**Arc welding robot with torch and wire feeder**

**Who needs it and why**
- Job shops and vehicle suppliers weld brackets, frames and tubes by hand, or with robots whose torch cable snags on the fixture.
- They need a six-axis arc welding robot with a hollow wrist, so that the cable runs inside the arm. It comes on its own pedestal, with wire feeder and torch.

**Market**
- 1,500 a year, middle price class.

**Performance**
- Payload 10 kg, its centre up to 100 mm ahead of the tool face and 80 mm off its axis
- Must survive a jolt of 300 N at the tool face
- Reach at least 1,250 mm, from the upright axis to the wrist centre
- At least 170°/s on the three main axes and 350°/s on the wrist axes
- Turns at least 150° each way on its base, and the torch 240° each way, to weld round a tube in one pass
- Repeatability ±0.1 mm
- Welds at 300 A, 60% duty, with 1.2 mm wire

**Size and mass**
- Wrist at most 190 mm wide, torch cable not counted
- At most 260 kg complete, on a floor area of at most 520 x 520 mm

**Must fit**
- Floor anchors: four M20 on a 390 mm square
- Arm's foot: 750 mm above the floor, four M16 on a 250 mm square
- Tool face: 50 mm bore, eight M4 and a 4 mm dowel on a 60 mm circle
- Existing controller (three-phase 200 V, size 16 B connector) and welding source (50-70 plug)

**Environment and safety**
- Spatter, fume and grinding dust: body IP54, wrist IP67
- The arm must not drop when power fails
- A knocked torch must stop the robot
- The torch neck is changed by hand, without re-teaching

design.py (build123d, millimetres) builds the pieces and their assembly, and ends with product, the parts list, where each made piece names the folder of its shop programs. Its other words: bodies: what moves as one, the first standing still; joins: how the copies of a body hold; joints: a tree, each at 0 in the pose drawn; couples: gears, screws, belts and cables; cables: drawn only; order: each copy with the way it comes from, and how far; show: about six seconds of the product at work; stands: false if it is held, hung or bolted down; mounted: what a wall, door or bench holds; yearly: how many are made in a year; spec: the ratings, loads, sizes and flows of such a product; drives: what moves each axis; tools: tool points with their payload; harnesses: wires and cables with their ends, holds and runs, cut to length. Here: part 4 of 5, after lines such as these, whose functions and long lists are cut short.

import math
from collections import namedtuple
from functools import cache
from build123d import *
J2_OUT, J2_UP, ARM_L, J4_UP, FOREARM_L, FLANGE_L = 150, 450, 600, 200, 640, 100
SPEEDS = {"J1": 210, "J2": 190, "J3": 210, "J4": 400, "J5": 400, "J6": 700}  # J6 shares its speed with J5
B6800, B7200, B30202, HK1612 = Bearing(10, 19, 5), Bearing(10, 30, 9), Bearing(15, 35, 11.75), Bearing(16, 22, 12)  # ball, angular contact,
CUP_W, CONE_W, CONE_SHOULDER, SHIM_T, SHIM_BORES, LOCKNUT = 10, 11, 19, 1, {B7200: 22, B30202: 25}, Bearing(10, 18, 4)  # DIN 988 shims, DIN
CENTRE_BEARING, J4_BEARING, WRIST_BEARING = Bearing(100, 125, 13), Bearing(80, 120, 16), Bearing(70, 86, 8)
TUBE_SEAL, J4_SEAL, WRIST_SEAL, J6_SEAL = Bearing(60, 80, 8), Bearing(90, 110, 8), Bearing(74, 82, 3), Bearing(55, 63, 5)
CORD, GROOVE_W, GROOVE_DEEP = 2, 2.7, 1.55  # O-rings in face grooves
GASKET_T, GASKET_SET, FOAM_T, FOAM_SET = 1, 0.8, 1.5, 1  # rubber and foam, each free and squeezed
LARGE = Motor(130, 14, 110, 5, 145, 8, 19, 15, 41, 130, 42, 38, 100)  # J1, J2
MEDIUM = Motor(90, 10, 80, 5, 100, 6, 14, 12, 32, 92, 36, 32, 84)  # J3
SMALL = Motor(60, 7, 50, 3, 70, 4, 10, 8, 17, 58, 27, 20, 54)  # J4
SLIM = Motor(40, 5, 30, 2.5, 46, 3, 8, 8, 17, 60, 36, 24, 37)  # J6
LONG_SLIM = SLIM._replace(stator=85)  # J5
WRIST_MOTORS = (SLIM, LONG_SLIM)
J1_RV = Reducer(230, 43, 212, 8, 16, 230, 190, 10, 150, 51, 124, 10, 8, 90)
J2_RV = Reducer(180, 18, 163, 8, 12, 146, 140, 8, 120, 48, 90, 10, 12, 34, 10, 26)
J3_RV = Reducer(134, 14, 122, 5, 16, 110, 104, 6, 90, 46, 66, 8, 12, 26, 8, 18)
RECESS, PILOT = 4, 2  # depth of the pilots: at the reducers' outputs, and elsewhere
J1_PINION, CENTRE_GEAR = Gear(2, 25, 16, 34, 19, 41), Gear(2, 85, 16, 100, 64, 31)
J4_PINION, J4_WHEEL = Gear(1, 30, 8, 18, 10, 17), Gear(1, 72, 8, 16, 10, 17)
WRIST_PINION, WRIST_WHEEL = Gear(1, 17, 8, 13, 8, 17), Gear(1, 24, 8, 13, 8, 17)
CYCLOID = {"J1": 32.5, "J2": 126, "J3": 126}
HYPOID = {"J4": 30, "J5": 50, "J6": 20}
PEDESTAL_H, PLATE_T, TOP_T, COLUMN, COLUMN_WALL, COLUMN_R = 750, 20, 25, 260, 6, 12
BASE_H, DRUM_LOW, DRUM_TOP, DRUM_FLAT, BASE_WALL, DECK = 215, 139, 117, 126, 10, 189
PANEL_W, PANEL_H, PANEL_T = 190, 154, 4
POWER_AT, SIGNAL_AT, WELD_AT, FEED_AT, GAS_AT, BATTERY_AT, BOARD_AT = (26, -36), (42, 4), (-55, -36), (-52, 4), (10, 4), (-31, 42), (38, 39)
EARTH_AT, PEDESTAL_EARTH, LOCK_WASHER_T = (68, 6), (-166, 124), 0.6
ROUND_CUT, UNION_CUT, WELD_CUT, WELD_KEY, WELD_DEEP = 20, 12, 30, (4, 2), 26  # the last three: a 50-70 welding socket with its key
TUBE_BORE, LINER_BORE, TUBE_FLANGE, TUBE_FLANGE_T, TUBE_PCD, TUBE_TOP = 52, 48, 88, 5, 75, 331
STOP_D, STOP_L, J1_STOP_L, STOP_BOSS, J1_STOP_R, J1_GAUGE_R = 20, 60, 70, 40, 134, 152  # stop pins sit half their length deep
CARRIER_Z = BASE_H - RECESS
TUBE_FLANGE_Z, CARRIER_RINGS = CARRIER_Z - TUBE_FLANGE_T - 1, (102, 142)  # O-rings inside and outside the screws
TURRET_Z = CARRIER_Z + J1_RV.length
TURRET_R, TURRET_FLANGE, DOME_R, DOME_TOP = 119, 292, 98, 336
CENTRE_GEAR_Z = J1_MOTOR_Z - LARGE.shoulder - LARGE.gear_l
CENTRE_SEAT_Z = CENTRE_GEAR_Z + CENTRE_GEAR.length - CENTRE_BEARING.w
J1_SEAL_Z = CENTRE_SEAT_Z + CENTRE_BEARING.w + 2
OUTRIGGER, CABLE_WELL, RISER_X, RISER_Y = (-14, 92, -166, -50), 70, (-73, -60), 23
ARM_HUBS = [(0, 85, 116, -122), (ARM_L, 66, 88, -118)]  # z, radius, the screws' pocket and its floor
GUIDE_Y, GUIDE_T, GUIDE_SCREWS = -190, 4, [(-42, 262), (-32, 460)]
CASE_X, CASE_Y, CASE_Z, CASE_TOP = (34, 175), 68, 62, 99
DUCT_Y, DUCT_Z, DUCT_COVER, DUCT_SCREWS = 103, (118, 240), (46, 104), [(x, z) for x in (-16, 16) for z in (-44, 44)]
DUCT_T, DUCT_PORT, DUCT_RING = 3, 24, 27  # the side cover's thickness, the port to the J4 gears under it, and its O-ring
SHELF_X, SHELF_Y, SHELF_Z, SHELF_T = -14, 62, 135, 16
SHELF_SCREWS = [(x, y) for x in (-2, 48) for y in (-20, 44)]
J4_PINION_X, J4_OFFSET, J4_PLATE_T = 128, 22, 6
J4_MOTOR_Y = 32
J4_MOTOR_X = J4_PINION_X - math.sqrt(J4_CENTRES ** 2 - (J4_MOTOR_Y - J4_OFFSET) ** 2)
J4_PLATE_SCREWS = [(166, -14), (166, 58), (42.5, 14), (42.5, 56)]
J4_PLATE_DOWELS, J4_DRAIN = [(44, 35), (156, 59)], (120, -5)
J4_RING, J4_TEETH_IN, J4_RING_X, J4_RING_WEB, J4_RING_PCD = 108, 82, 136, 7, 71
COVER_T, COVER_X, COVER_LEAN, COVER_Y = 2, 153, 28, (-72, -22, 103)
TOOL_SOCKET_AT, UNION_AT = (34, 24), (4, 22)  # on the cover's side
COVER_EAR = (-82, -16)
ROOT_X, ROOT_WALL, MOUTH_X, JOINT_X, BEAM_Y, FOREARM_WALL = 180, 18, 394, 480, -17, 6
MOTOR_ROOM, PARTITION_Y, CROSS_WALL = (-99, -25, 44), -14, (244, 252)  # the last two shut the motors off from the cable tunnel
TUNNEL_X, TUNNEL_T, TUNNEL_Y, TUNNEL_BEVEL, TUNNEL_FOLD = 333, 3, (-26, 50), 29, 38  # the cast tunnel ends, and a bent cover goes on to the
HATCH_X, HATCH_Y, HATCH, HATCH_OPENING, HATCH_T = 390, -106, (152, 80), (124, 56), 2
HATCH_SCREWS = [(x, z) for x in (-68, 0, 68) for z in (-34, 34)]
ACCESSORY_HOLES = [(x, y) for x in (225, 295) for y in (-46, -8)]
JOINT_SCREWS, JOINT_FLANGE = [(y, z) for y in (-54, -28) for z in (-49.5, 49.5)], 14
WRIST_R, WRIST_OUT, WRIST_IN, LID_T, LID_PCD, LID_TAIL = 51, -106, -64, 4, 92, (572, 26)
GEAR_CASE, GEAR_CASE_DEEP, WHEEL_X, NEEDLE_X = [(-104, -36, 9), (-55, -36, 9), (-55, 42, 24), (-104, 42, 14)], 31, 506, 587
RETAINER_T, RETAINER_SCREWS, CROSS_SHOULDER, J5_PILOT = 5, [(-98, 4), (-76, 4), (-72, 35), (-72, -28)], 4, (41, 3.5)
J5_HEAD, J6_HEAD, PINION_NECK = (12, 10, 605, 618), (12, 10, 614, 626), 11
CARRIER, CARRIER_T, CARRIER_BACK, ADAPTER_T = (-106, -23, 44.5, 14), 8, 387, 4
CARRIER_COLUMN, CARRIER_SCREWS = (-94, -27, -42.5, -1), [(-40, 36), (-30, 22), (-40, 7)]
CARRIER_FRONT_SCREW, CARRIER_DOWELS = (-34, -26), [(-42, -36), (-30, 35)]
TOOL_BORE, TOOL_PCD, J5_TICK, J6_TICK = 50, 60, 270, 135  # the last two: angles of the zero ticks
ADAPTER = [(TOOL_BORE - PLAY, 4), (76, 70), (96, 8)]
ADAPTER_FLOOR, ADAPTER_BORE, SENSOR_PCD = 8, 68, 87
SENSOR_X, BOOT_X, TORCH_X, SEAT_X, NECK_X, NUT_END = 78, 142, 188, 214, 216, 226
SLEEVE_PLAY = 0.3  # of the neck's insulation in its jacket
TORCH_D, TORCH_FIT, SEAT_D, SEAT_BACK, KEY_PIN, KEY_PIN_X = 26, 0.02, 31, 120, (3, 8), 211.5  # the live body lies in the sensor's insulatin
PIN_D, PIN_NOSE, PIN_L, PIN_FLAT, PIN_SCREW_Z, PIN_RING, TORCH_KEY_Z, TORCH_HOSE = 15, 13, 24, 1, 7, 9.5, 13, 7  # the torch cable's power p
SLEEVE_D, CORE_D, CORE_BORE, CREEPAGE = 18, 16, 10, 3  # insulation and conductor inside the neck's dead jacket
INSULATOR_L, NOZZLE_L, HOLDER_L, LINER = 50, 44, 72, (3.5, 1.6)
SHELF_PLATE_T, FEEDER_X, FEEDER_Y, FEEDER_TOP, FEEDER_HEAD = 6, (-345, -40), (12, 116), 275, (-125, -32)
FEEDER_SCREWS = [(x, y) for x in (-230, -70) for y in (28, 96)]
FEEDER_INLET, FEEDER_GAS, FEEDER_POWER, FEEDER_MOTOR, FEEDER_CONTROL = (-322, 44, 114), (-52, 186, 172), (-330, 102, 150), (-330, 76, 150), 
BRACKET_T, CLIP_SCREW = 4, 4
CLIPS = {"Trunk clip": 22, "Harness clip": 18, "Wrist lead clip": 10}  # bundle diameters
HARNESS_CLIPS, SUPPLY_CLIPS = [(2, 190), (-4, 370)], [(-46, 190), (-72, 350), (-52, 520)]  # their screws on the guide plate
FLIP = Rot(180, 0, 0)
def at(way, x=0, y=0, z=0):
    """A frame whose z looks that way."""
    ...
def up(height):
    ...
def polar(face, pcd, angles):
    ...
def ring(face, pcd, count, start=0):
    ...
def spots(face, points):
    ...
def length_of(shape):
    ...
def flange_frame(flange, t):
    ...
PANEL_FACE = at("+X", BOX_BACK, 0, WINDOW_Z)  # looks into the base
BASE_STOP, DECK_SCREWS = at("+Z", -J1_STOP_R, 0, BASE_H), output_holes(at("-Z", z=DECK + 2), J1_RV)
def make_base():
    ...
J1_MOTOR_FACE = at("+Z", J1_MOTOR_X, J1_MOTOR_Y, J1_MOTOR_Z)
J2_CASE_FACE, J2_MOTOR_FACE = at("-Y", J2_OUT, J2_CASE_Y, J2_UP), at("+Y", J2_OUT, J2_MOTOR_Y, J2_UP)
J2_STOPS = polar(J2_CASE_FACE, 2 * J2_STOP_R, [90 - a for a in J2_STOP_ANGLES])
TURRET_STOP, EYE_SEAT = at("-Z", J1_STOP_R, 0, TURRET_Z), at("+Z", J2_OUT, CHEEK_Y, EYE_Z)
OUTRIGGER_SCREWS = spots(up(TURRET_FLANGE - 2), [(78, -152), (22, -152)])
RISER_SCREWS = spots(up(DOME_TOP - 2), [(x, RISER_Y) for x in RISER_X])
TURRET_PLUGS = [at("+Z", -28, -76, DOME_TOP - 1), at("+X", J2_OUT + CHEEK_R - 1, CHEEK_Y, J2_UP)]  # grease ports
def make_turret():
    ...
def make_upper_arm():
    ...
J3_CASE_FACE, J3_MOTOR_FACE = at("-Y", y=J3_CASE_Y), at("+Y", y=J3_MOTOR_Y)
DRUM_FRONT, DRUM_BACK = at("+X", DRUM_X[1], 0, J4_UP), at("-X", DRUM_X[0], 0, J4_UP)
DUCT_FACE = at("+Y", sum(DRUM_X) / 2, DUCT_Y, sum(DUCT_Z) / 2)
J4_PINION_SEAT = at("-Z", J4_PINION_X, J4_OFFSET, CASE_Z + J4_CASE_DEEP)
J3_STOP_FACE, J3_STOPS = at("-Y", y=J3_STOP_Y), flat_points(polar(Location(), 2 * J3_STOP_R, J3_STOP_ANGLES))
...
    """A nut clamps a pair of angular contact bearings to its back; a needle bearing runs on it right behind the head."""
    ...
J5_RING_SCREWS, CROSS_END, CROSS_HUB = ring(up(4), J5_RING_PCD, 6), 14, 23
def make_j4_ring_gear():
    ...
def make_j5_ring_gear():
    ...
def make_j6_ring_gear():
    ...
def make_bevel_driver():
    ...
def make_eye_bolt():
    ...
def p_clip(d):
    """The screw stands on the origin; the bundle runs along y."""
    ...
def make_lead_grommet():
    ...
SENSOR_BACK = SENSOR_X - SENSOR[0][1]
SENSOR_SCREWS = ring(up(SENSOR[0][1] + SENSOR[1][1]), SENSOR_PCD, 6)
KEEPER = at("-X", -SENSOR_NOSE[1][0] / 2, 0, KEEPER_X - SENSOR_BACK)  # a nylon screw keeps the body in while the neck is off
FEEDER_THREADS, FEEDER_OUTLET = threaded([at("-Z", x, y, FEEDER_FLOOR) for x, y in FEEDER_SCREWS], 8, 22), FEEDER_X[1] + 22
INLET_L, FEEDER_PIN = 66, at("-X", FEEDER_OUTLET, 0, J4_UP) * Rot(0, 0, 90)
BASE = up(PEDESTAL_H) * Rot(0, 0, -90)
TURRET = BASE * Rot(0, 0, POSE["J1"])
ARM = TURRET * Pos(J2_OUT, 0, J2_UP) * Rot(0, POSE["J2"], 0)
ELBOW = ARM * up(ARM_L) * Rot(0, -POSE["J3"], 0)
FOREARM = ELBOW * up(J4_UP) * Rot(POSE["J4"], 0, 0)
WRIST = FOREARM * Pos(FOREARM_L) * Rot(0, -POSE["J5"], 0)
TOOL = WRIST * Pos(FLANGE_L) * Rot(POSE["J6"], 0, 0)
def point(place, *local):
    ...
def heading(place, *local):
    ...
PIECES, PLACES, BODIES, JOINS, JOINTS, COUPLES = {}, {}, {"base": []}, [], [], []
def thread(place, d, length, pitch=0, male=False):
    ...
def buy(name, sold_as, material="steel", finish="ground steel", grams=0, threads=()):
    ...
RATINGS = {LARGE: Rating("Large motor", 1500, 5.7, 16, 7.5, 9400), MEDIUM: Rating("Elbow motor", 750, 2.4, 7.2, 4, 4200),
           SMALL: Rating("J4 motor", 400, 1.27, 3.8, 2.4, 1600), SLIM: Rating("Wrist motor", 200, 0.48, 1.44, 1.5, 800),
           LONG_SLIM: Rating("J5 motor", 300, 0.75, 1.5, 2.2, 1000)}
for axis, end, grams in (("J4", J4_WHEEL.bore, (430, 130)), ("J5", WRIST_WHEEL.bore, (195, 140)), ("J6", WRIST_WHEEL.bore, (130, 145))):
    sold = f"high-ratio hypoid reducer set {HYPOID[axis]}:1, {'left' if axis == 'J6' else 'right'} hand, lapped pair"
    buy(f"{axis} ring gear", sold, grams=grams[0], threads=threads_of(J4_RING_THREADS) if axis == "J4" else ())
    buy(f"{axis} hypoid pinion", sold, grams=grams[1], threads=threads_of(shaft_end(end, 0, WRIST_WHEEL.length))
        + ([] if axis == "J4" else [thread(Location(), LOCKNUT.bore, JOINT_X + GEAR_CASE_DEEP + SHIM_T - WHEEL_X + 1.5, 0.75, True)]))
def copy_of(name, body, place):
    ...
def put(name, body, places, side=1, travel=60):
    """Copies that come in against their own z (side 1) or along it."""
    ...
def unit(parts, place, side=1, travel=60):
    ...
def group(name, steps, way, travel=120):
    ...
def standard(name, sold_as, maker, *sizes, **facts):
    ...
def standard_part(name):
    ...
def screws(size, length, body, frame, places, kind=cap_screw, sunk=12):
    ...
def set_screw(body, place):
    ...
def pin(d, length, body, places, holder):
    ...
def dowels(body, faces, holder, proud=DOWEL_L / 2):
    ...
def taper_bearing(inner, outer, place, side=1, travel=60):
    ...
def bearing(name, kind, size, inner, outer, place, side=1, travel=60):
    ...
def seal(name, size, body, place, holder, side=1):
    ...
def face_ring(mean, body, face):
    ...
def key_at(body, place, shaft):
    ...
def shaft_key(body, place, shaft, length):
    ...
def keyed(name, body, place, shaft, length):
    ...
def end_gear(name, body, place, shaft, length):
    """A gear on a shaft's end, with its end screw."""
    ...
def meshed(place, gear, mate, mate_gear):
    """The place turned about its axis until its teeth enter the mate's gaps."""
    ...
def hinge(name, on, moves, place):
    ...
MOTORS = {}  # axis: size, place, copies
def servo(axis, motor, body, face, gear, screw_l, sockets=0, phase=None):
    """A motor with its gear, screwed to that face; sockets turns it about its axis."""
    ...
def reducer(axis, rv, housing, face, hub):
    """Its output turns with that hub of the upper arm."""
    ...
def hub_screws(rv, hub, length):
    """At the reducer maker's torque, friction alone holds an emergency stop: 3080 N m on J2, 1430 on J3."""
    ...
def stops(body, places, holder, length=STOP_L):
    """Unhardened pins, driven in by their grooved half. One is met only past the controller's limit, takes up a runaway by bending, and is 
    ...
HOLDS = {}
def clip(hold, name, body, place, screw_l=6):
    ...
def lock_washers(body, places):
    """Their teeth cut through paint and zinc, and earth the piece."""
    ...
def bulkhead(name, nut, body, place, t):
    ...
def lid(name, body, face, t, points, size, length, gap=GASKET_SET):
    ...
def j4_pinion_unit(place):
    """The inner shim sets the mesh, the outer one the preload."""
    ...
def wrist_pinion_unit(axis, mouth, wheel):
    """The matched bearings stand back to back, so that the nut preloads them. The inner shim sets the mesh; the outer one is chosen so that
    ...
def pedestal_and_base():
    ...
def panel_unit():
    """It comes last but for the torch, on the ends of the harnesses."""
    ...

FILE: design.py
def turret_on_base():
    """The reducer is screwed to the turret from below, and then to the base's deck from inside."""
    face, tube, centre = up(TURRET_Z), BASE * up(DECK), TURRET * up(CENTRE_GEAR_Z)
    hinge("J1", "base", "turret", BASE * face)
    hinge("J1 centre gear", "turret", "J1 centre gear", centre)
    steps = face_ring(TUBE_SEAL.bore + CORD, "base", BASE * up(TUBE_FLANGE_Z - GROOVE_DEEP)) + [step for mean in CARRIER_RINGS for step in face_ring(mean, "base", BASE * up(CARRIER_Z))]
    steps += put("Cable tube", "base", tube) + screws(4, 12, "base", tube, TUBE_SCREWS) + put("Tube liner", "base", BASE * up(TUBE_TOP - TUBE_LINER.outer[0][1]), travel=160)
    JOINS.append(["Tube liner-1", "Cable tube-1", "press"])
    gears = unit([("J1 reducer case", "turret"), ("J1 reducer input", "J1 centre gear")], TURRET * face, travel=150)
    gears[-1]["put"].append(copy_of("J1 reducer carrier", "base", BASE * face))
    gears += put("Centre gear", "J1 centre gear", centre) + screws(5, 16, "J1 centre gear", centre, CENTRE_SCREWS)
    gears += bearing("Centre bearing", "thin section bearing", CENTRE_BEARING, "J1 centre gear", "turret", TURRET * up(CENTRE_SEAT_Z))
    gears += face_ring(reducer_ring(J1_RV), "turret", TURRET * face * up(-GROOVE_DEEP))
    gears[-1]["travel"] = 100
    turret = put("Turret", "turret", TURRET) + seal("Tube seal", TUBE_SEAL, "turret", TURRET * up(J1_SEAL_Z), "Turret-1", -1) + group("J1 reducer", gears, [0, 0, -1])
    turret += screws(8, 50, "turret", TURRET * face, J1_CASE_SCREWS) + stops("turret", [TURRET * TURRET_STOP], "Turret-1", J1_STOP_L)
    return steps + group("turret", turret, [0, 0, 1], 150) + screws(10, 40, "base", BASE, DECK_SCREWS)


def axis_1():
    steps, centre = [], TURRET * up(CENTRE_GEAR_Z)
    for plug in TURRET_PLUGS:
        steps += screws(8, 8, "turret", TURRET, [plug], grub_screw)
    riser = TURRET * Pos(-1.5 * BRACKET_T, RISER_Y, DOME_TOP - 2) * Rot(0, 0, -90)
    steps += group("riser", put("Riser bracket", "turret", riser) + clip("riser", "Trunk clip", "turret", riser * RISER_CLIPS[0])
                   + clip("riser supply", "Harness clip", "turret", riser * RISER_CLIPS[1]), [0, 0, 1])
    steps += screws(5, 10, "turret", TURRET * up(BRACKET_T), RISER_SCREWS)
    steps += clip("turret", "Harness clip", "turret", TURRET * OUTRIGGER_SCREWS[0], 10) + clip("turret supply", "Harness clip", "turret", TURRET * OUTRIGGER_SCREWS[1], 10)
    steps += servo("J1", LARGE, "turret", TURRET * J1_MOTOR_FACE, "J1 pinion", 30, 180, lambda p: meshed(p, J1_PINION, centre, CENTRE_GEAR))
    return steps + put("Eye bolt", "turret", TURRET * EYE_SEAT)


def axis_2():
    face, guide = TURRET * J2_CASE_FACE, ARM * at("-Y", y=GUIDE_Y)
    hinge("J2", "turret", "upper arm", face * FLIP)
    steps = reducer("J2", J2_RV, "turret", face, 0) + stops("turret", [TURRET * p for p in J2_STOPS], "Turret-1")
    steps += [{"put": [copy_of("Upper arm", "upper arm", ARM)], "from": heading(face), "travel": 120}]
    steps += hub_screws(J2_RV, ARM_HUBS[0], 35)
    steps += servo("J2", LARGE, "turret", TURRET * J2_MOTOR_FACE, "J2 reducer input", 25, -90)
    steps += put("Guide plate", "upper arm", guide) + screws(6, 16, "upper arm", guide, spots(up(GUIDE_T), GUIDE_SCREWS))
    for k, (front, back) in enumerate(zip(HARNESS_SEATS, SUPPLY_CLIPS), 1):
        steps += clip(f"arm {k}", "Harness clip", "upper arm", guide * front * Rot(0, 0, 180))
        steps += clip(f"arm supply {k}", "Harness clip", "upper arm", guide * Pos(*back, GUIDE_T))
    return steps


def axis_3():
    face = ELBOW * J3_CASE_FACE
    hinge("J3", "upper arm", "elbow", face)
    elbow = put("Elbow housing", "elbow", ELBOW) + stops("elbow", spots(ELBOW * J3_STOP_FACE, J3_STOPS), "Elbow housing-1") + reducer("J3", J3_RV, "elbow", face, ARM_L)
    steps = group("elbow", elbow, heading(face, 0, 0, -1)) + hub_screws(J3_RV, ARM_HUBS[1], 30)
    for plug in ELBOW_PLUGS:
        steps += screws(8, 8, "elbow", ELBOW, [plug], grub_screw)
    return steps


def axis_4():
    spindle, gear, clamp, cap = FOREARM * at("+X", SPINDLE_X), FOREARM * at("-X", J4_BEARING_X), ELBOW * DRUM_FRONT * up(-PILOT), ELBOW * DRUM_BACK * up(-RECESS)
    pinion, plate, side = ELBOW * J4_PINION_SEAT, ELBOW * up(CASE_Z - J4_PLATE_T), ELBOW * DUCT_FACE
    hinge("J4", "elbow", "forearm", gear * FLIP)
    steps = group("J4 spindle", put("J4 spindle", "forearm", spindle) + bearing("J4 bearing", "crossed roller bearing", J4_BEARING, "forearm", "elbow", gear * FLIP, -1, 90)
                  + put("J4 ring gear", "forearm", gear, travel=80) + screws(4, 35, "forearm", spindle, polar(up(SPINDLE_L - 5), J4_RING_PCD, SHORT_SCREWS)), heading(spindle))
    steps += put("J4 clamp ring", "elbow", clamp) + screws(5, 16, "elbow", clamp, J4_CLAMP_SCREWS) + seal("J4 seal", J4_SEAL, "elbow", clamp * up(J4_CLAMP.inner[0][1]), "J4 clamp ring-1")
    steps += [{"put": [copy_of("Forearm", "forearm", FOREARM)], "from": heading(spindle), "travel": 60}]
    steps += screws(5, 55, "forearm", gear, polar(up(J4_RING_WEB), J4_RING_PCD, LONG_SCREWS))
    grommet = FOREARM * GROMMET_SEAT
    steps += put("Lead grommet", "forearm", grommet * up(-3), travel=260)
    steps += set_screw("forearm", [FOREARM * at("-Z", x, y, 0.5 - FOREARM_HIGH) for x, y in ACCESSORY_HOLES if x > CROSS_WALL[1] and y < PARTITION_Y])  # shuts the motor room
    HOLDS["forearm"] = {"by": "Lead grommet-1", "at": point(grommet, 0, 0, 4), "along": heading(grommet)}
    steps += group("J4 seal cap", put("J4 seal cap", "elbow", cap) + seal("Tube seal", TUBE_SEAL, "elbow", cap, "J4 seal cap-1", -1), heading(cap), 40) + screws(4, 12, "elbow", cap, J4_CAP_SCREWS)
    steps += j4_pinion_unit(pinion)
    steps += put("J4 retainer", "elbow", pinion) + screws(5, 16, "elbow", pinion, J4_RETAINER_SCREWS, button_screw)
    steps += end_gear("J4 wheel", "J4 pinion shaft", pinion, J4_WHEEL.bore, J4_WHEEL.length)
    steps += dowels("elbow", [ELBOW * at("-Z", *p, CASE_Z) for p in J4_PLATE_DOWELS], "Elbow housing-1") + put("J4 motor plate", "elbow", plate, -1, 30)
    steps += screws(5, 16, "elbow", plate, [at("-Z", *p) for p in J4_PLATE_SCREWS[2:]]) + screws(6, 6, "elbow", plate, [at("-Z", *J4_DRAIN)], grub_screw)
    steps += servo("J4", SMALL, "elbow", plate * at("-Z", J4_MOTOR_X, J4_MOTOR_Y), "J4 pinion", 12, 90, lambda p: meshed(p, J4_PINION, pinion, J4_WHEEL))
    steps += servo("J3", MEDIUM, "elbow", ELBOW * J3_MOTOR_FACE, "J3 reducer input", 20, 90)  # it lies under the J4 motor's plate
    steps += clip("elbow 2", "Harness clip", "elbow", plate * at("-Z", *J4_PLATE_CLIP), 8)
    return steps + face_ring(DUCT_RING, "elbow", side * up(-GROOVE_DEEP)) + put("Side cover", "elbow", side) + screws(4, 10, "elbow", side, spots(up(DUCT_T), DUCT_SCREWS), button_screw)


def axis_6():
    face, flange = WRIST * J6_FACE, TOOL * at("+X", -TOOL_FLANGE_L)
    hinge("J6", "wrist", "flange", face)
    wheel = put("Bevel wheel", "flange", TOOL * at("+X", -FLANGE_L)) + bearing("Wrist bearing", "crossed roller bearing", WRIST_BEARING, "flange", "wrist", face * up(-WRIST_BEARING.w))
    wheel += put("Tool flange", "flange", flange) + screws(4, 30, "flange", flange, FLANGE_SCREWS)
    body = put("Wrist body", "wrist", WRIST) + seal("J6 rear seal", J6_SEAL, "wrist", WRIST * J6_SEAL_SEAT * FLIP, "Wrist body-1", -1) + screws(6, 6, "wrist", WRIST, [BODY_PLUG], grub_screw)
    return (body + group("tool flange", wheel, heading(face)) + put("J6 clamp ring", "wrist", face) + screws(3, 12, "wrist", face, J6_CLAMP_SCREWS)
            + seal("Wrist seal", WRIST_SEAL, "wrist", face * up(J6_CLAMP_RING.inner[0][1]), "J6 clamp ring-1"))


def wrist_unit():
    face, gear, cross, shaft = FOREARM * J5_FACE, WRIST * at("-Y", y=J5_BEARING_Y), WRIST * at("-Y", y=CROSS_Y), "J6 cross shaft"
    hinge("J5", "forearm", "wrist", gear)
    hinge(shaft, "wrist", shaft, cross)
    steps = put("Wrist housing", "forearm", FOREARM) + bearing("Wrist bearing", "crossed roller bearing", WRIST_BEARING, "wrist", "forearm", face * up(-WRIST_BEARING.w))
    steps += put("J5 clamp ring", "forearm", face) + screws(3, 10, "forearm", face, J5_CLAMP_SCREWS, flush_screw)
    steps += seal("Wrist seal", WRIST_SEAL, "forearm", face * up(J5_CLAMP.inner[0][1]), "J5 clamp ring-1")
    hub = WRIST * at("+Y", y=HUB_END)
    head = put("J5 hub", "wrist", hub) + taper_bearing(shaft, "wrist", cross * up(-B30202.w)) + put("Cross spacer", shaft, cross * up(-CONE_W - CROSS_SPAN), -1)
    head += taper_bearing(shaft, "wrist", cross * up(-B30202.w - CROSS_SHOULDER) * FLIP)
    head += put("Bevel driver", shaft, cross, -1) + shaft_key(shaft, cross, CROSS_END, CROSS_HUB)
    head += group("wrist body", axis_6(), heading(face)) + screws(3, 14, "wrist", WRIST, BODY_SCREWS) + screws(3, 12, "wrist", hub, J5_HUB_SCREWS, flush_screw)
    steps += group("wrist head", head, heading(face)) + put("J5 ring gear", "wrist", gear) + screws(4, 10, "wrist", gear, J5_RING_SCREWS, flush_screw)
    steps += end_gear("J6 ring gear", shaft, cross, CROSS_END, CROSS_HUB)
    j5, j6 = (FOREARM * p * up(JOINT_X + GEAR_CASE_DEEP - WHEEL_X) for p in PINION_SEATS)
    for axis, mouth, place in zip(("J5", "J6"), PINION_SEATS, (j5, j6)):
        steps += wrist_pinion_unit(axis, FOREARM * mouth, place)
    floor = JOINT_X + GEAR_CASE_DEEP - RETAINER_T
    steps += put("Wrist retainer", "forearm", FOREARM * at("+X", floor), -1) + screws(4, 12, "forearm", FOREARM, [at("-X", floor, *p) for p in RETAINER_SCREWS])
    for axis, place in (("J5", j5), ("J6", j6)):
        steps += end_gear("Wrist wheel", f"{axis} pinion shaft", place, WRIST_WHEEL.bore, WRIST_WHEEL.length)
    front, drive = meshed(FOREARM * SHAFT_SEATS[0], WRIST_PINION, j6, WRIST_WHEEL), "J6 drive shaft"
    back = front * up(SHAFT_SEAT_X - JOINT_X - END_FLOAT) * FLIP
    hinge(drive, "forearm", drive, front)
    carrier = put("Motor carrier", "forearm", FOREARM)
    for place in (front, back * up(-END_FLOAT)):
        carrier += bearing("Bearing 6800", "BEARING 6800", B6800, drive, "forearm", place * up(-B6800.w))
    carrier += group("drive shaft", put("Drive shaft", drive, front * up(END_L - SHAFT_L)) + shaft_key(drive, back, WRIST_WHEEL.bore, WRIST_WHEEL.length), heading(front), 110)
    carrier += keyed("Wrist pinion", drive, front, WRIST_PINION.bore, WRIST_PINION.length) + end_gear("Wrist wheel", drive, back, WRIST_WHEEL.bore, WRIST_WHEEL.length)
    carrier += dowels("forearm", [FOREARM * at("-X", CARRIER_BACK, *p) for p in ADAPTER_DOWELS], "Motor carrier-1", ADAPTER_T)
    carrier += put("J6 motor plate", "forearm", FOREARM * at("+X", CARRIER_BACK - ADAPTER_T), -1)
    carrier += screws(3, 10, "forearm", FOREARM, [at("-X", CARRIER_BACK - ADAPTER_T, *p) for p in ADAPTER_SCREWS])
    steps += dowels("forearm", [FOREARM * at("-X", JOINT_X, *p) for p in CARRIER_DOWELS], "Wrist housing-1")
    steps += group("motor carrier", carrier, heading(j5)) + screws(4, 16, "forearm", FOREARM, [at("-X", JOINT_X - CARRIER_T, *p) for p in CARRIER_SCREWS])
    steps += screws(4, 25, "forearm", FOREARM, [FRONT_SCREW]) + screws(6, 6, "forearm", FOREARM, [HOUSING_PLUG], grub_screw)
    steps += servo("J5", LONG_SLIM, "forearm", FOREARM * J5_MOTOR_FACE, "Wrist pinion", 12, 180, lambda p: meshed(p, WRIST_PINION, j5, WRIST_WHEEL))
    steps += servo("J6", SLIM, "forearm", FOREARM * J6_MOTOR_FACE, "Wrist pinion", 16, 180, lambda p: meshed(p, WRIST_PINION, back, WRIST_WHEEL))
    cover = FOREARM * LID_FACE * up(GASKET_SET + LID_T)
    steps += lid("Wrist", "forearm", FOREARM * LID_FACE, LID_T, LID_SCREWS, 3, 10)
    steps += put(standard("Sealing washer", "copper sealing washer 4.3 x 20 x 2", annulus, 4.3, 20, 2, material="copper", finish="copper"), "forearm", cover)
    steps += screws(4, 6, "forearm", cover, [up(2), Pos(*LID_DRAIN)], button_screw)
    return group("wrist unit", steps, heading(FOREARM, 1, 0, 0), 260) + screws(5, 25, "forearm", FOREARM * JOINT_FACE, spots(up(JOINT_FLANGE), JOINT_SCREWS), sunk=60)


COVER_SIDE = ELBOW * COVER_FRAME * flange_frame(COVER_PANEL.flanges[1], COVER_T)


def feeder_and_covers():
    plate, cover = ELBOW * up(SHELF_Z), ELBOW * COVER_FRAME
    feeder = put("Feeder plate", "elbow", plate) + put("Wire feeder", "elbow", ELBOW, travel=120) + screws(8, 25, "elbow", plate, [at("-Z", *p) for p in FEEDER_SCREWS])
    feeder += put("Gas fitting", "elbow", ELBOW * at("+Y", FEEDER_GAS[0], FEEDER_Y[1] + 34, FEEDER_GAS[2])) + clip("shelf", "Wrist lead clip", "elbow", plate * Pos(*SHELF_CLIP, SHELF_PLATE_T) * Rot(0, 0, 90), 8)
    steps = group("feeder", feeder, heading(ELBOW)) + screws(8, 20, "elbow", plate, spots(up(SHELF_PLATE_T), SHELF_SCREWS))
    front = put("Elbow cover", "elbow", cover) + bulkhead("Tool socket", "Socket nut", "elbow", COVER_SIDE * Pos(*TOOL_SOCKET_AT) * FLIP, COVER_T)
    front += bulkhead("Gas union", "Union nut", "elbow", COVER_SIDE * Pos(*UNION_AT) * FLIP, COVER_T) + clip("elbow 1", "Harness clip", "elbow", cover * Pos(*COVER_EAR, COVER_T) * Rot(0, 0, 110), 8)
    front += put(standard("Nut M4", "ISO4032 M4", hex_nut, CLIP_SCREW, 7, 3.2), "elbow", cover * Pos(*COVER_EAR) * FLIP)
    lip = [ELBOW * at("-Z", *p, CASE_Z - J4_PLATE_T - COVER_T) for p in J4_PLATE_SCREWS[:2]]
    steps += group("elbow cover", front, heading(ELBOW, 1, 0, 0)) + lock_washers("elbow", lip) + screws(5, 20, "elbow", Location(), [p * up(LOCK_WASHER_T) for p in lip])
    tunnel = FOREARM * at("-Y", TUNNEL_X + 1, TUNNEL_Y[1])
    steps += put("Tunnel cover", "forearm", tunnel, -1, 90) + [step for leg in (TUNNEL_HOLES[:2], TUNNEL_HOLES[2:]) for step in screws(3, 10, "forearm", tunnel, leg, flush_screw)]
    return steps + lid("Forearm", "forearm", FOREARM * HATCH_FACE, HATCH_T, HATCH_SCREWS, 4, 10, FOAM_SET)


def cable_end(name, body, mouth):
    """A power pin in its socket: the screw presses it on the wall for the current, and the O-ring keeps the gas in."""
    place, size = mouth * up(PIN_BACK), f"{PIN_RING}x{CORD}"
    plug = put("Power pin", body, place) + put(standard(f"O-ring {size}", f"ORING {size}", o_ring, PIN_RING + CORD), body, place * up(PIN_RING_Z), travel=20)
    return group(f"{name} pin", plug, heading(mouth, 0, 0, -1), 65) + set_screw(body, mouth * PIN_SCREW * up((PIN_D - TORCH_D) / 2 - PIN_FLAT + 6))

def torch():
    along, tip = lambda x: TOOL * at("+X", x), TOOL * TIP_FRAME
    steps = pin(4, 10, "flange", along(-6) * TOOL_DOWEL, "Tool flange-1") + put("Torch adapter", "flange", along(-ADAPTER[0][1]))
    steps += screws(4, 16, "flange", along(ADAPTER_FLOOR), ring(Location(), TOOL_PCD, 8, 22.5))
    steps += put("Collision sensor", "flange", along(SENSOR_BACK))
    steps[-1]["put"] += [copy_of("Sensor boot", "flange", along(BOOT_X)), copy_of("Sensor seat", "flange", along(SEAT_BACK))]
    steps += screws(4, 14, "flange", along(SENSOR_BACK), SENSOR_SCREWS)
    mouth = along(TORCH_BODY_X)  # the cable is drawn forward through the sensor and plugged in; the body then slides back without turning
    body = put("Torch body", "flange", mouth) + key_at("flange", mouth * at("+X", TORCH_D / 2 - TORCH_KEY.sunk, 0, TORCH_KEY_Z), 10) + cable_end("torch", "flange", mouth)
    keeper = standard("Nylon set screw", "nylon set screw M4 x 6", grub_screw, 4, 6, material="PA6", finish="white plastic", threads=[thread(Location(), 4, 6, male=True)])
    steps += group("torch body", body, heading(mouth)) + put(keeper, "flange", along(SENSOR_BACK) * KEEPER) + cable_end("feeder", "elbow", ELBOW * FEEDER_PIN * up(-PIN_BACK))
    buy("Neck sleeve", f"PTFE shrink tube, {SLEEVE_D - SLEEVE_PLAY} x {CORE_D} when shrunk on", "PTFE", "white plastic")
    neck = put("Torch neck", "flange", TOOL)
    neck += [{"put": [copy_of(name, "flange", TOOL)], "along": "Torch neck-1"} for name in ("Neck sleeve", "Neck jacket")]  # they go on while straight, and the three tubes are bent as one
    for name, x in (("Neck collar", NUT_END + CREEPAGE), ("Neck nut", NUT_END - length_of(NECK_NUT)), ("Neck insulator", NECK_INSULATOR_X)):
        neck += put(name, "flange", along(x), -1)
    cone = put("Neck cone", "flange", along(NECK_CONE_X)) + pin(*KEY_PIN, "flange", along(KEY_PIN_X) * at("+X", KEY_PIN_FOOT), "Neck cone-1")
    neck += group("neck cone", cone, heading(along(0), 0, 0, -1), 60) + [{"put": [copy_of("Neck liner", "flange", TOOL)], "in_place": "threaded"}]
    JOINS.extend([["Torch neck-1", "Neck cone-1", "solder"], ["Neck collar-1", "Neck jacket-1", "press"]])  # tin-silver solder, which the PTFE bears, in a jig that sets the tool point
    steps += group("neck", neck, heading(along(0)), 60)  # the cone goes in straight and the nut is then screwed on
    steps += put("Tip holder", "flange", tip * up(HOLDER_L - length_of(TIP_HOLDER)))
    buy("Neck liner", f"brass spiral neck liner {LINER[1]} x {LINER[0]} for 1.2 mm wire", "brass", "brass")
    steps += put("Contact tip", "flange", tip * up(HOLDER_L - 8))
    buy("Nozzle insulator", "insulating nozzle seat M14 x 1 / M18 x 1, phenolic in a plated sleeve", "phenolic laminate", "chrome", 45, [thread(up(22), 14, 22, 1), thread(up(INSULATOR_L + 10), 18, 10, 1, True)])
    buy("Gas diffuser", "ceramic gas diffuser 15 x 12", "ceramic", "white plastic", 3)
    return steps + put("Nozzle insulator", "flange", tip, travel=110) + put("Gas diffuser", "flange", tip * up(INSULATOR_L + 10)) + put("Gas nozzle", "flange", tip * up(INSULATOR_L))


# Every screw is set with threadlocker, which also seals those that enter a grease room; housing faces without O-ring or gasket get liquid sealant
ORDER = pedestal_and_base() + axis_1() + axis_2() + axis_3() + axis_4() + wrist_unit() + feeder_and_covers() + panel_unit() + torch()


# ======== Drive trains
def couple(follows, drive, ratio, follower, driver, bought=False):
    COUPLES.append({"follows": follows, "drive": drive, "ratio": ratio, "between": [follower, driver]} | ({"unit": True} if bought else {}))


J1_SPUR, J4_SPUR, WRIST_SPUR = (wheel.teeth / pinion.teeth for pinion, wheel in ((J1_PINION, CENTRE_GEAR), (J4_PINION, J4_WHEEL), (WRIST_PINION, WRIST_WHEEL)))
couple("J1 centre gear", "J1", CYCLOID["J1"], "J1 reducer input-1", "J1 reducer carrier-1", True)
couple("J1 rotor", "J1 centre gear", J1_SPUR, "J1 pinion-1", "Centre gear-1")
couple("J2 rotor", "J2", -CYCLOID["J2"], "J2 reducer input-1", "J2 reducer output-1", True)
couple("J3 rotor", "J3", -CYCLOID["J3"], "J3 reducer input-1", "J3 reducer output-1", True)
couple("J4 pinion shaft", "J4", HYPOID["J4"], "J4 hypoid pinion-1", "J4 ring gear-1", True)
couple("J4 rotor", "J4 pinion shaft", J4_SPUR, "J4 pinion-1", "J4 wheel-1")
couple("J5 pinion shaft", "J5", HYPOID["J5"], "J5 hypoid pinion-1", "J5 ring gear-1", True)
couple("J5 rotor", "J5 pinion shaft", WRIST_SPUR, "Wrist pinion-2", "Wrist wheel-1")
couple("J6 cross shaft", "J6", -1, "Bevel driver-1", "Bevel wheel-1", True)
couple("J6 pinion shaft", "J6 cross shaft", HYPOID["J6"], "J6 hypoid pinion-1", "J6 ring gear-1", True)
couple("J6 drive shaft", "J6 pinion shaft", WRIST_SPUR, "Wrist pinion-1", "Wrist wheel-2")
couple("J6 rotor", "J6 drive shaft", -WRIST_SPUR, "Wrist pinion-3", "Wrist wheel-3")
# Beyond weight and payload, the peaks bring J2 and J3 to full speed in about a quarter of a second; no motor passes 4800 rpm
GEARING = {"J1": (J1_SPUR * CYCLOID["J1"], 0.77), "J2": (CYCLOID["J2"], 0.8), "J3": (CYCLOID["J3"], 0.8), "J4": (J4_SPUR * HYPOID["J4"], 0.7),
           "J5": (WRIST_SPUR * HYPOID["J5"], 0.68), "J6": (WRIST_SPUR ** 2 * HYPOID["J6"], 0.68)}  # ratio, efficiency
DRIVES = [{"joint": axis, "by": [MOTORS[axis][2][0], MOTORS[axis][2][-1]], "rated": int(RATINGS[MOTORS[axis][0]].rated * ratio * efficiency),
           "peak": int(RATINGS[MOTORS[axis][0]].peak * ratio * efficiency * 0.85), "speed": SPEEDS[axis], "brake": True} for axis, (ratio, efficiency) in GEARING.items()]
DRIVES[-1]["with"] = "J5"


# ======== Wiring
# Rails, fused in the cabinets of controller and welding source, and led in through the base's sockets:
#   motor phases, 200 V from the six-axis amplifier, Power socket: 7.5 A to J1 and J2, 4 A to J3, 2.4 A to J4, 2.2 A to J5, 1.5 A to J6; up to three times that at peak.
#     Its contacts 1 to 9 (40 A) take J1 to J3, and 39, the leading one, the earth of the frame
#   brakes, 24 V from the amplifier's brake outputs, Power socket: 0.9 A at most each; a stop button or the gate cuts these and the phases, and the springs brake
#   encoders, 5 V 0.9 A, Signal socket, shared out by the encoder board; each answers on a pair whose screen is earthed at both ends; 6 V from the battery box, fused on the board, keeps their counts
#   tool, 24 V 1 A with one input and one output, Signal socket to Tool socket
#   feeder, 24 V 4 A for its motor and 0.3 A for the gas valve from the welding source, Feeder socket; the collision sensor's contact goes back this way to the stop chain
#   welding current, 300 A at 60% duty, Welding socket to feeder to torch; it returns through the work
WELD_AMPS = round(300 * math.sqrt(0.6))
MOTOR_PINS = (1, 2, 6, 3, 4, 5)  # U, V, W, earth, brake +, brake -; 3 is the leading contact of the round 5 + PE plugs
M12_PINS = (1, 2, 3, 6, 4, 5)  # the same on the M-coded 630 V plug to IEC 61076-2-111, whose sixth contact is the leading earth
Leads = namedtuple("Leads", "gauge brake_amps power_plug encoder_plug pins brake_gauge", defaults=(MOTOR_PINS, 24))
LEADS = {LARGE: Leads(14, 0.9, "M23 6", "M12 8"), MEDIUM: Leads(18, 0.5, "M17 6", "M12 8"), SMALL: Leads(20, 0.35, "M12 power 6", "M8 6", M12_PINS, 22)}  # sealed plugs, in the open
LEADS |= dict.fromkeys(WRIST_MOTORS, Leads(22, 0.3, "Micro-Fit 2x3", "JST PA 6"))  # open plugs, in the shut forearm
PLUG_EXITS = {"J1": heading(TURRET, 0, -1, 0), "J2": heading(TURRET, -1, 0, 0), "J3": heading(ELBOW, 1, 0, 0), "J4": heading(ELBOW, -0.7, 0, 0.7)}  # angled plugs
J1_LOOP = [(-30, 42, 76), (-20, 92, 66), (30, 102, 50), (85, 72, 30), (85, 26, 18), (30, 14, 22), (0, 12, 80), (0, 11, 260)]  # both bundles lie in a loose turn in the base, which spreads the twist of J1
J1_SUPPLY_LOOP = [(-20, -20, 95), (40, 60, 100), (90, 10, 100), (60, -70, 90), (-20, -85, 90), (-60, -40, 115), (-25, -5, 165), (-13, 0, 210), (-13, 0, 300)]
FEEDER_CORES = [("FEED+", "rolls.1", 18, 4), ("FEED-", "rolls.2", 18, 4), ("GAS+", "control.1", 22, 0.3), ("GAS-", "control.2", 22, 0.3),
                ("CRASH1", "control.3", 22, 0.05), ("CRASH2", "control.4", 22, 0.05)]  # net, pin, AWG, amps
TOOL_CORES = [("+24V", "AWG24 flex orange", 1), ("0V", "AWG24 flex blue", 1), ("RI1", "AWG24 flex grey", 0.05), ("RO1", "AWG24 flex violet", 0.2)]


def end(on, by, place, **facts):
    return {"on": on, "by": by, "at": point(place), "out": heading(place), "row": heading(place, 1, 0, 0), **facts}


def breakout(frame, spot, along):
    return {"at": point(frame, *spot), "along": heading(frame, *along)}


def way(frame, *spots_on_it):
    return [point(frame, *spot) for spot in spots_on_it]


def covered(cover, *via):
    return {"via": list(via), "cover": cover}


def behind_panel(spot, depth):
    return BASE * PANEL_FACE * Pos(*spot, depth - PANEL_T)


def arm_harness():
    ends = {"power": end("Connector panel-1", "heavy-duty 39", behind_panel(POWER_AT, 10), drawn="Power socket-1", amps=10),
            "signal": end("Connector panel-1", "M23 26", behind_panel(SIGNAL_AT, 12), drawn="Signal socket-1", amps=5),
            "gas": end("Gas union-2", "fitting", behind_panel(GAS_AT, 14)), "gas out": end("Gas union-1", "fitting", COVER_SIDE * Pos(*UNION_AT, 14)),
            "earth": end("Lock washer-4", "ring M5", behind_panel(EARTH_AT, PANEL_T + LOCK_WASHER_T) * at("-Y"), row=heading(BASE * PANEL_FACE)),
            "supply": {"board": "Encoder board-1", "ref": "J1"}, "encoders": {"board": "Encoder board-1", "ref": "J3"},
            "tool": end("Elbow cover-1", "M12 4", COVER_SIDE * Pos(*TOOL_SOCKET_AT, 12), drawn="Tool socket-1", fitted_in_place=True)}
    wires = [["+5V", "signal.13", "supply.1", "AWG22 flex red", 0.9], ["GND", "signal.14", "supply.2", "AWG22 flex black", 0.9], ["PE", "power.39", "earth.1", "AWG14 flex 600 V green-yellow", 0]]
    wires += [[net, f"signal.{14 + k}", f"tool.{k}", size, amps] for k, (net, size, amps) in enumerate(TOOL_CORES, 1)]
    cables = [{"kind": "brown PU hose 6x4", "d": 6, "from": "gas", "to": "gas out"}]
    for n, (axis, (motor, place, copies)) in enumerate(sorted(MOTORS.items())):
        leads, amps, (power, encoder) = LEADS[motor], RATINGS[motor].amps, motor_sockets(motor)
        facts = {"keyed": f"label {axis}"} | ({"exit": PLUG_EXITS[axis], "row": heading(place)} if axis in PLUG_EXITS else {})
        ends[f"{axis} motor"] = end(copies[0 if motor in WRIST_MOTORS else 1], leads.power_plug, place * power, **facts)
        ends[f"{axis} encoder"] = end(copies[0 if motor in WRIST_MOTORS else 2], leads.encoder_plug, place * encoder, **facts)
        cores = [(f"{axis}{phase}", f"AWG{leads.gauge} flex 600 V {colour}", amps) for phase, colour in zip("UVW", ("red", "white", "black"))]
        cores += [("PE", f"AWG{leads.gauge} flex 600 V green-yellow", 0)] + [(f"{axis}BK{pole}", f"AWG{leads.brake_gauge} flex brown", leads.brake_amps) for pole in "+-"]
        contacts = [first + 3 * n + k for first in (1, 19) for k in range(3)]
        wires += [[net, f"power.{contact}", f"{axis} motor.{k}", size, load] for contact, k, (net, size, load) in zip(contacts, leads.pins, cores)]
        wires += [[net, f"encoders.{6 * k + n + 1}", f"{axis} encoder.{k + 1}", f"AWG26 flex {colour}", load]
                  for k, (net, colour, load) in enumerate((("+5V", "red", 0.15), ("GND", "black", 0.15), ("+6V", "orange", 0.001)))]
        cables.append({"kind": "2x0.08 screened twisted pair robot cable", "d": 2.6, "from": "signal", "to": f"{axis} encoder",
                       "cores": [[f"{axis}SD{pole}", str(2 * n + k), str(3 + k), colour, 0.02] for k, (pole, colour) in enumerate(zip("+-", ("white", "blue")), 1)]
                       + [["SCREEN", str(19 + n), "6", "drain", 0]]})
    holds = {name: hold for name, hold in HOLDS.items() if "supply" not in name} | {"fork": breakout(ELBOW, (116, 80, 48), (-0.6, 0.8, 0))}
    runs = [covered("braid", "power", 100, "base"), covered("braid", "signal", 110, "base"), ["gas", 140, "base"],
            covered("tape", "encoders", 150, "base"), ["signal", 80, "supply"], ["power", 95, "earth"],
            covered("sleeve", "base", 950, *way(BASE, *J1_LOOP), "riser"),
            covered("sleeve", "riser", 290, *way(TURRET, (-25, 12, 480), (-140, 30, 496)), "J1 motor"),
            covered("sleeve", "riser", 270, *way(TURRET, (-15, 14, 505), (-105, 40, 532)), "J1 encoder"),
            covered("sleeve", "riser", 310, *way(TURRET, (35, 20, 440), (58, 65, 410), (68, 125, 345)), "J2 motor"),
            covered("sleeve", "riser", 330, *way(TURRET, (35, 25, 455), (58, 90, 425), (75, 160, 365)), "J2 encoder"),
            covered("brown sleeve", "riser", 380, *way(TURRET, (5, -18, 460), (-14, -70, 445), (-8, -80, 360), (45, -105, 306)), "turret",
                    430, *way(TURRET, (70, -230, 330), (110, -255, 440), (125, -220, 560)), "arm 1", 182, "arm 2", 182, "arm 3"),
            covered("grey sleeve", "arm 3", 455, *way(ELBOW, (-2, -275, -15), (45, -305, 50), (115, -235, 100), (158, -125, 100)), "elbow 1"),
            covered("tape", "elbow 1", 154, *way(ELBOW, (132, -35, 48), (124, 10, 44)), "elbow 2"), covered("tape", "elbow 2", 32, "fork"), ["elbow 2", 62, "tool"], ["elbow 2", 82, "gas out"],
            covered("sleeve", "fork", 92, *way(ELBOW, (74, 94, 26)), "J4 motor"), covered("sleeve", "fork", 125, *way(ELBOW, (80, 85, 36), (59, 83, 0)), "J4 encoder"),
            covered("sleeve", "fork", 130, *way(ELBOW, (75, 88, 85)), "J3 motor"), covered("sleeve", "fork", 135, *way(ELBOW, (75, 108, 75)), "J3 encoder"),
            covered("braid", "fork", 140, *way(ELBOW, (90, 80, 105), (80, 84, 140)), "shelf",
                    378, *way(ELBOW, (10, 70, 170), (30, 25, 222), (95, 0, 220)), *way(FOREARM, (190, -13, 15)), "forearm"),
            covered("tape", "forearm", 215, *way(FOREARM, (290, -66, 24), (325, -90, 22), (380, -93, 25)), "J5 motor"),
            covered("tape", "forearm", 220, *way(FOREARM, (290, -66, 18), (325, -90, 14), (380, -93, 14)), "J5 encoder"),
            covered("tape", "forearm", 125, *way(FOREARM, (285, -66, 10), (315, -76, -12)), "J6 motor"), covered("tape", "forearm", 140, *way(FOREARM, (285, -70, 4), (315, -78, -24)), "J6 encoder")]
    return {"name": "Arm", "after": "@feeder", "ends": ends, "holds": holds, "runs": runs, "wires": wires, "cables": cables}


def welding_harness():
    ends = {"feed": end("Connector panel-1", "M17 6", behind_panel(FEED_AT, 12), drawn="Feeder socket-1", amps=8),
            "weld": end("Welding socket-1", "screw", behind_panel(WELD_AT, WELD_DEEP), amps=400, mm2=70, after="Harness strut-1"),
            "stud": end("Wire feeder-1", "screw", ELBOW * at("-Z", *FEEDER_POWER), amps=400, mm2=70),
            "rolls": end("Wire feeder-1", "M12 power 2", ELBOW * at("-Z", *FEEDER_MOTOR)), "control": end("Wire feeder-1", "M12 4", ELBOW * at("-Y", *FEEDER_CONTROL), exit=heading(ELBOW, 0, 0, -1))}
    wires = [["WELD", "weld.1", "stud.1", "70 mm2 silicone flex torsion robot cable red", WELD_AMPS]] + [[net, f"feed.{k}", to, f"AWG{gauge} flex black", amps] for k, (net, to, gauge, amps) in enumerate(FEEDER_CORES, 1)]
    runs = [covered("tape", "feed", 100, "base supply"), ["weld", 80, "base supply"],
            covered("red sleeve", "base supply", 780, *way(BASE, *J1_SUPPLY_LOOP), "riser supply"),
            covered("red sleeve", "riser supply", 370, *way(TURRET, (-28, -14, 448), (-60, -65, 430), (-52, -80, 350), (-8, -108, 307)), "turret supply",
                    460, *way(TURRET, (10, -235, 335), (35, -255, 440), (50, -220, 540)), "arm supply 1", 164, "arm supply 2", 173, "arm supply 3"),
            covered("sleeve", "arm supply 3", 945, *way(TURRET, (-150, -208, 995), (-195, -205, 890), (-205, -139, 780), (-230, -68, 736), (-270, 15, 760), (-330, 82, 837)), "stud"),
            covered("conduit 8", "arm supply 3", 930, *way(TURRET, (-150, -196, 980), (-205, -190, 890), (-222, -130, 790), (-245, -65, 750), (-280, 0, 780), (-335, 55, 850)), "rolls"),
            covered("conduit 10", "arm supply 3", 740, *way(TURRET, (-160, -238, 1005), (-205, -250, 938), (-215, -190, 870), (-212, -100, 885), (-222, -30, 990)), "control")]
    return {"name": "Welding supply", "after": "@feeder", "ends": ends, "holds": {name: hold for name, hold in HOLDS.items() if "supply" in name}, "runs": runs, "wires": wires}


BATTERY_LEAD = {"name": "Battery lead", "after": "Encoder board-1", "runs": [["box", 110, "board"]],
                "ends": {"box": end("Battery box-1", "lead", behind_panel(BATTERY_AT, PANEL_T + 2)), "board": {"board": "Encoder board-1", "ref": "J2"}},
                "wires": [["BAT", "box.1", "board.1", "AWG24 red", 0.01], ["GND", "box.2", "board.2", "AWG24 black", 0.01]]}
EARTH_LEAD = {"name": "Earth lead", "runs": [["panel", 145, *way(BASE, (-205, 122, 60)), "pedestal"]], "wires": [["PE", "panel.1", "pedestal.1", "6 mm2 flex green-yellow"]],
              "ends": {"panel": end("Lock washer-3", "ring M5", behind_panel(EARTH_AT, -LOCK_WASHER_T) * Rot(0, 0, 35) * at("+X"), row=heading(BASE, -1, 0, 0)),
                       "pedestal": end("Pedestal top-1", "ring M6", BASE * at("-X", *PEDESTAL_EARTH), row=[0, 0, 1])}}
GAS_LOOP = {"name": "Gas loop", "runs": [["union", 460, *way(ELBOW, (90, 177, -75), (60, 232, -80), (20, 276, 0), (-30, 250, 130)), "valve"]],
            "ends": {"union": end("Gas union-1", "fitting", COVER_SIDE * Pos(*UNION_AT, -16) * FLIP, exit=heading(ELBOW, 0, 0.4, -0.9)),  # a push-in elbow
                     "valve": end("Gas fitting-1", "fitting", ELBOW * at("+Y", *FEEDER_GAS))},
            "cables": [{"kind": "blue PU hose 6x4", "d": 6, "from": "union", "to": "valve"}]}
ROPES = 7  # of fine copper strands; they lie loose round the gas hose, to take the twist


def barrel(on, place):
    """The ropes are soldered into the pin's barrel round a mandrel; the hose is then sealed into the bore behind them."""
    return end(on, "solder", place, pins={str(k): point(p) for k, p in enumerate(ring(place, PIN_BARREL[0].d - 2, ROPES), 1)})


TORCH_CABLE = {"name": "Torch cable", "after": "Collision sensor-1", "holds": {"head": breakout(ELBOW, (FEEDER_OUTLET + 16, 0, J4_UP), (1, 0, 0)), "tail": breakout(TOOL, (58, 0, 0), (1, 0, 0))},
               "runs": [covered("sleeve", "feeder", 15, "head"), ["crash", 45, "head"], covered("sleeve", "tail", 67, "torch"), ["tail", 55, "sensor"],
                        covered("sleeve", "head", 804, *way(FOREARM, (140, 5, -6), (300, 8, -4), (394, 14, -6), (500, 34, 22), (580, 38, 40)), *way(WRIST, (70, 0, 0)), "tail")],
               "ends": {"feeder": barrel("Power pin-2", ELBOW * FEEDER_PIN * FLIP), "torch": barrel("Power pin-1", TOOL * at("-X", TORCH_BODY_X + PIN_BACK)),
                        "crash": end("Wire feeder-1", "screw", ELBOW * at("+X", FEEDER_OUTLET, 0, J4_UP - 17), pitch=4),
                        "sensor": end("Collision sensor-1", "lead", TOOL * at("-X", SENSOR_BACK, 0, 29))},
               "wires": [["WELD", f"feeder.{k}", f"torch.{k}", "10 mm2 silicone flex black", round(WELD_AMPS / ROPES)] for k in range(1, ROPES + 1)]
               + [[f"CRASH{k}", f"crash.{k}", f"sensor.{k}", "AWG22 flex black", 0.05] for k in (1, 2)],
               "cables": [{"kind": "black PU hose 7x5 for the gas, with the wire's steel spiral liner in it", "d": TORCH_HOSE, "from": "feeder", "to": "torch"}]}
HARNESSES = [arm_harness(), welding_harness(), BATTERY_LEAD, EARTH_LEAD, GAS_LOOP, TORCH_CABLE]
INLET, COUPLING = ELBOW * at("-Z", *FEEDER_INLET) * up(INLET_L), ["base", point(BASE, -370, 120, 250), heading(BASE, 0, 0.1, -1)]
CONDUIT = [{"d": 9, "finish": "#1670d0 plastic", "through": [["elbow", point(INLET), heading(INLET)], COUPLING]},  # the welding wire slides in these from its drum; their coupling hangs free, and is not held by the base
           {"d": 18, "finish": "black rubber", "through": [COUPLING, ["base", point(BASE, -370, 229, -250), heading(BASE, 0, 0.12, -1)], ["base", point(BASE, -370, 252, -640), [0, 0, -1]],
                                                           ["base", point(BASE, -500, 252, 9 - PEDESTAL_H), heading(BASE, -1, 0, 0)]]}]


def jacket(d, finish, frame, spots_on_it, bodies):
    neighbours = zip(spots_on_it[:1] + spots_on_it, spots_on_it[1:] + spots_on_it[-1:])
    return {"d": d, "finish": finish, "through": [[body, point(frame, *spot), heading(frame, *(Vector(after) - Vector(before)).normalized())]
                                                  for body, spot, (before, after) in zip(bodies, spots_on_it, neighbours)]}


SOCK_WAY = [(-5, -246, -44), (4, -278, -21), (53, -307, 26), (112, -282, 67), (148, -222, 89), (162, -150, 97), (160, -95, 94)]
HOSE_WAY = [(370, 20, -27), (446, 34, -9), (510, 34, 17), (580, 23, 22), (634, 5, -22)]
JACKETS = [jacket(42, "#8b878e fabric", ELBOW, SOCK_WAY, ["upper arm"] + 6 * ["elbow"]),  # they keep spatter off the loop at the elbow and off the torch cable
           jacket(36, "black rubber", FOREARM, HOSE_WAY, 4 * ["forearm"] + ["wrist"])]

if __name__ == "__main__":
    pedestal_foot = make_pedestal_foot()
    pedestal_column = make_pedestal_column()
    pedestal_top = make_pedestal_top()
    locating_block = make_locating_block()
    hexagon_bolt_m12x35 = standard_part("Hexagon bolt M12x35")
    cap_screw_m6x10 = standard_part("Cap screw M6x10")
    base = make_base()
    stop_pin_20x70 = standard_part("Stop pin 20x70")
    grease_plug_m8x8 = standard_part("Grease plug M8x8")
    o_ring_60x2 = standard_part("O-ring 60x2")
    o_ring_100x2 = standard_part("O-ring 100x2")
    o_ring_140x2 = standard_part("O-ring 140x2")
    cable_tube = make_cable_tube()
    cap_screw_m4x12 = standard_part("Cap screw M4x12")
    tube_liner = make_tube_liner()
    j1_reducer_case = make_j1_reducer_case()
    j1_reducer_input = make_j1_reducer_input()
    j1_reducer_carrier = make_j1_reducer_carrier()
    centre_gear = make_centre_gear()
    cap_screw_m5x16 = standard_part("Cap screw M5x16")
    centre_bearing_inner_ring = standard_part("Centre bearing inner ring")
    centre_bearing_outer_ring = standard_part("Centre bearing outer ring")
    o_ring_194x2 = standard_part("O-ring 194x2")
    turret = make_turret()
    tube_seal = standard_part("Tube seal")
    cap_screw_m8x50 = standard_part("Cap screw M8x50")
    cap_screw_m10x40 = standard_part("Cap screw M10x40")
    washer_m16 = standard_part("Washer M16")
    hexagon_bolt_m16x30 = standard_part("Hexagon bolt M16x30")
    riser_bracket = make_riser_bracket()
    trunk_clip = p_clip(CLIPS["Trunk clip"])
    button_screw_m4x6 = standard_part("Button screw M4x6")
    harness_clip = p_clip(CLIPS["Harness clip"])
    cap_screw_m5x10 = standard_part("Cap screw M5x10")
    button_screw_m4x10 = standard_part("Button screw M4x10")
    large_motor_stator = motor_stator(LARGE)
    large_motor_brake = motor_brake(LARGE)
    large_motor_encoder = motor_encoder(LARGE)
    large_motor_rotor = motor_rotor(LARGE)
    key_6x6x28 = standard_part("Key 6x6x28")
    j1_pinion = make_j1_pinion()
    end_screw_m6 = standard_part("End screw M6")
    o_ring_113x2 = standard_part("O-ring 113x2")
    cap_screw_m8x30 = standard_part("Cap screw M8x30")
    eye_bolt = make_eye_bolt()
    o_ring_144x2 = standard_part("O-ring 144x2")
    j2_reducer_case = reducer_case(J2_RV)
    j2_reducer_output = reducer_output(J2_RV)
    cap_screw_m8x35 = standard_part("Cap screw M8x35")
    dowel_10x20 = standard_part("Dowel 10x20")
    stop_pin_20x60 = standard_part("Stop pin 20x60")
    upper_arm = make_upper_arm()
    washer_m10 = standard_part("Washer M10")
    cap_screw_m10x35 = standard_part("Cap screw M10x35")
    j2_reducer_input = reducer_input(J2_RV, LARGE)
    cap_screw_m8x25 = standard_part("Cap screw M8x25")
    guide_plate = make_guide_plate()
    cap_screw_m6x16 = standard_part("Cap screw M6x16")
    elbow_housing = make_elbow_housing()
    o_ring_108x2 = standard_part("O-ring 108x2")
    j3_reducer_case = reducer_case(J3_RV)
    j3_reducer_output = reducer_output(J3_RV)
    cap_screw_m5x25 = standard_part("Cap screw M5x25")
    dowel_8x20 = standard_part("Dowel 8x20")
    washer_m8 = standard_part("Washer M8")
    j4_spindle = make_j4_spindle()
    j4_bearing_inner_ring = standard_part("J4 bearing inner ring")
    j4_bearing_outer_ring = standard_part("J4 bearing outer ring")
    j4_ring_gear = make_j4_ring_gear()
    cap_screw_m4x35 = standard_part("Cap screw M4x35")
    j4_clamp_ring = make_j4_clamp_ring()
    j4_seal = standard_part("J4 seal")
    forearm = make_forearm()
    cap_screw_m5x55 = standard_part("Cap screw M5x55")
    lead_grommet = make_lead_grommet()
    set_screw_m6x6 = standard_part("Set screw M6x6")
    j4_seal_cap = make_j4_seal_cap()
    j4_hypoid_pinion = make_j4_hypoid_pinion()
    bearing_30202_inner_ring = standard_part("Bearing 30202 inner ring")
    bearing_30202_outer_ring = standard_part("Bearing 30202 outer ring")
    key_3x3x14 = standard_part("Key 3x3x14")
    shim_25x35x1 = standard_part("Shim 25x35x1")
    j4_retainer = make_j4_retainer()
    button_screw_m5x16 = standard_part("Button screw M5x16")
    j4_wheel = make_j4_wheel()
    end_screw_m4 = standard_part("End screw M4")
    dowel_4x10 = standard_part("Dowel 4x10")
    j4_motor_plate = make_j4_motor_plate()
    grease_plug_m6x6 = standard_part("Grease plug M6x6")
    j4_motor_stator = motor_stator(SMALL)
    j4_motor_brake = motor_brake(SMALL)
    j4_motor_encoder = motor_encoder(SMALL)
    j4_motor_rotor = motor_rotor(SMALL)
    j4_pinion = make_j4_pinion()
    elbow_motor_stator = motor_stator(MEDIUM)
    elbow_motor_brake = motor_brake(MEDIUM)
    elbow_motor_encoder = motor_encoder(MEDIUM)
    elbow_motor_rotor = motor_rotor(MEDIUM)
    key_5x5x20 = standard_part("Key 5x5x20")
    j3_reducer_input = reducer_input(J3_RV, MEDIUM)
    end_screw_m5 = standard_part("End screw M5")
    o_ring_83x2 = standard_part("O-ring 83x2")
    cap_screw_m6x20 = standard_part("Cap screw M6x20")
    button_screw_m4x8 = standard_part("Button screw M4x8")
    o_ring_25x2 = standard_part("O-ring 25x2")
    side_cover = make_side_cover()
    wrist_housing = make_wrist_housing()
    wrist_bearing_inner_ring = standard_part("Wrist bearing inner ring")
    wrist_bearing_outer_ring = standard_part("Wrist bearing outer ring")
    j5_clamp_ring = make_j5_clamp_ring()
    countersunk_screw_m3x10 = standard_part("Countersunk screw M3x10")
    wrist_seal = standard_part("Wrist seal")
    j5_hub = make_j5_hub()
    cross_spacer = make_cross_spacer()
    bevel_driver = make_bevel_driver()
    j5_ring_gear = make_j5_ring_gear()
    countersunk_screw_m4x10 = standard_part("Countersunk screw M4x10")
    j6_ring_gear = make_j6_ring_gear()
    needle_bearing_cup = standard_part("Needle bearing cup")
    needle_bearing_needles = standard_part("Needle bearing needles")
    j5_hypoid_pinion = wrist_hypoid_pinion(J5_HEAD)
    bearing_7200_inner_ring = standard_part("Bearing 7200 inner ring")
    bearing_7200_outer_ring = standard_part("Bearing 7200 outer ring")
    bearing_nut = make_bearing_nut()
    key_2x2x10 = standard_part("Key 2x2x10")
    shim_22x30x1 = standard_part("Shim 22x30x1")
    j6_hypoid_pinion = wrist_hypoid_pinion(J6_HEAD)
    wrist_retainer = make_wrist_retainer()
    wrist_wheel = make_wrist_wheel()
    end_screw_m3 = standard_part("End screw M3")
    motor_carrier = make_motor_carrier()
    bearing_6800_inner_ring = standard_part("Bearing 6800 inner ring")
    bearing_6800_outer_ring = standard_part("Bearing 6800 outer ring")
    drive_shaft = make_drive_shaft()
    wrist_pinion = make_wrist_pinion()
    j6_motor_plate = make_j6_motor_plate()
    cap_screw_m3x10 = standard_part("Cap screw M3x10")
    cap_screw_m4x16 = standard_part("Cap screw M4x16")
    cap_screw_m4x25 = standard_part("Cap screw M4x25")
    j5_motor_stator = motor_stator(LONG_SLIM)
    j5_motor_brake = motor_brake(LONG_SLIM)
    j5_motor_encoder = motor_encoder(LONG_SLIM)
    j5_motor_rotor = motor_rotor(LONG_SLIM)
    cap_screw_m3x12 = standard_part("Cap screw M3x12")
    wrist_motor_stator = motor_stator(SLIM)
    wrist_motor_brake = motor_brake(SLIM)
    wrist_motor_encoder = motor_encoder(SLIM)
    wrist_motor_rotor = motor_rotor(SLIM)
    cap_screw_m3x16 = standard_part("Cap screw M3x16")
    wrist_gasket = make_wrist_gasket()
    wrist_cover = make_wrist_cover()
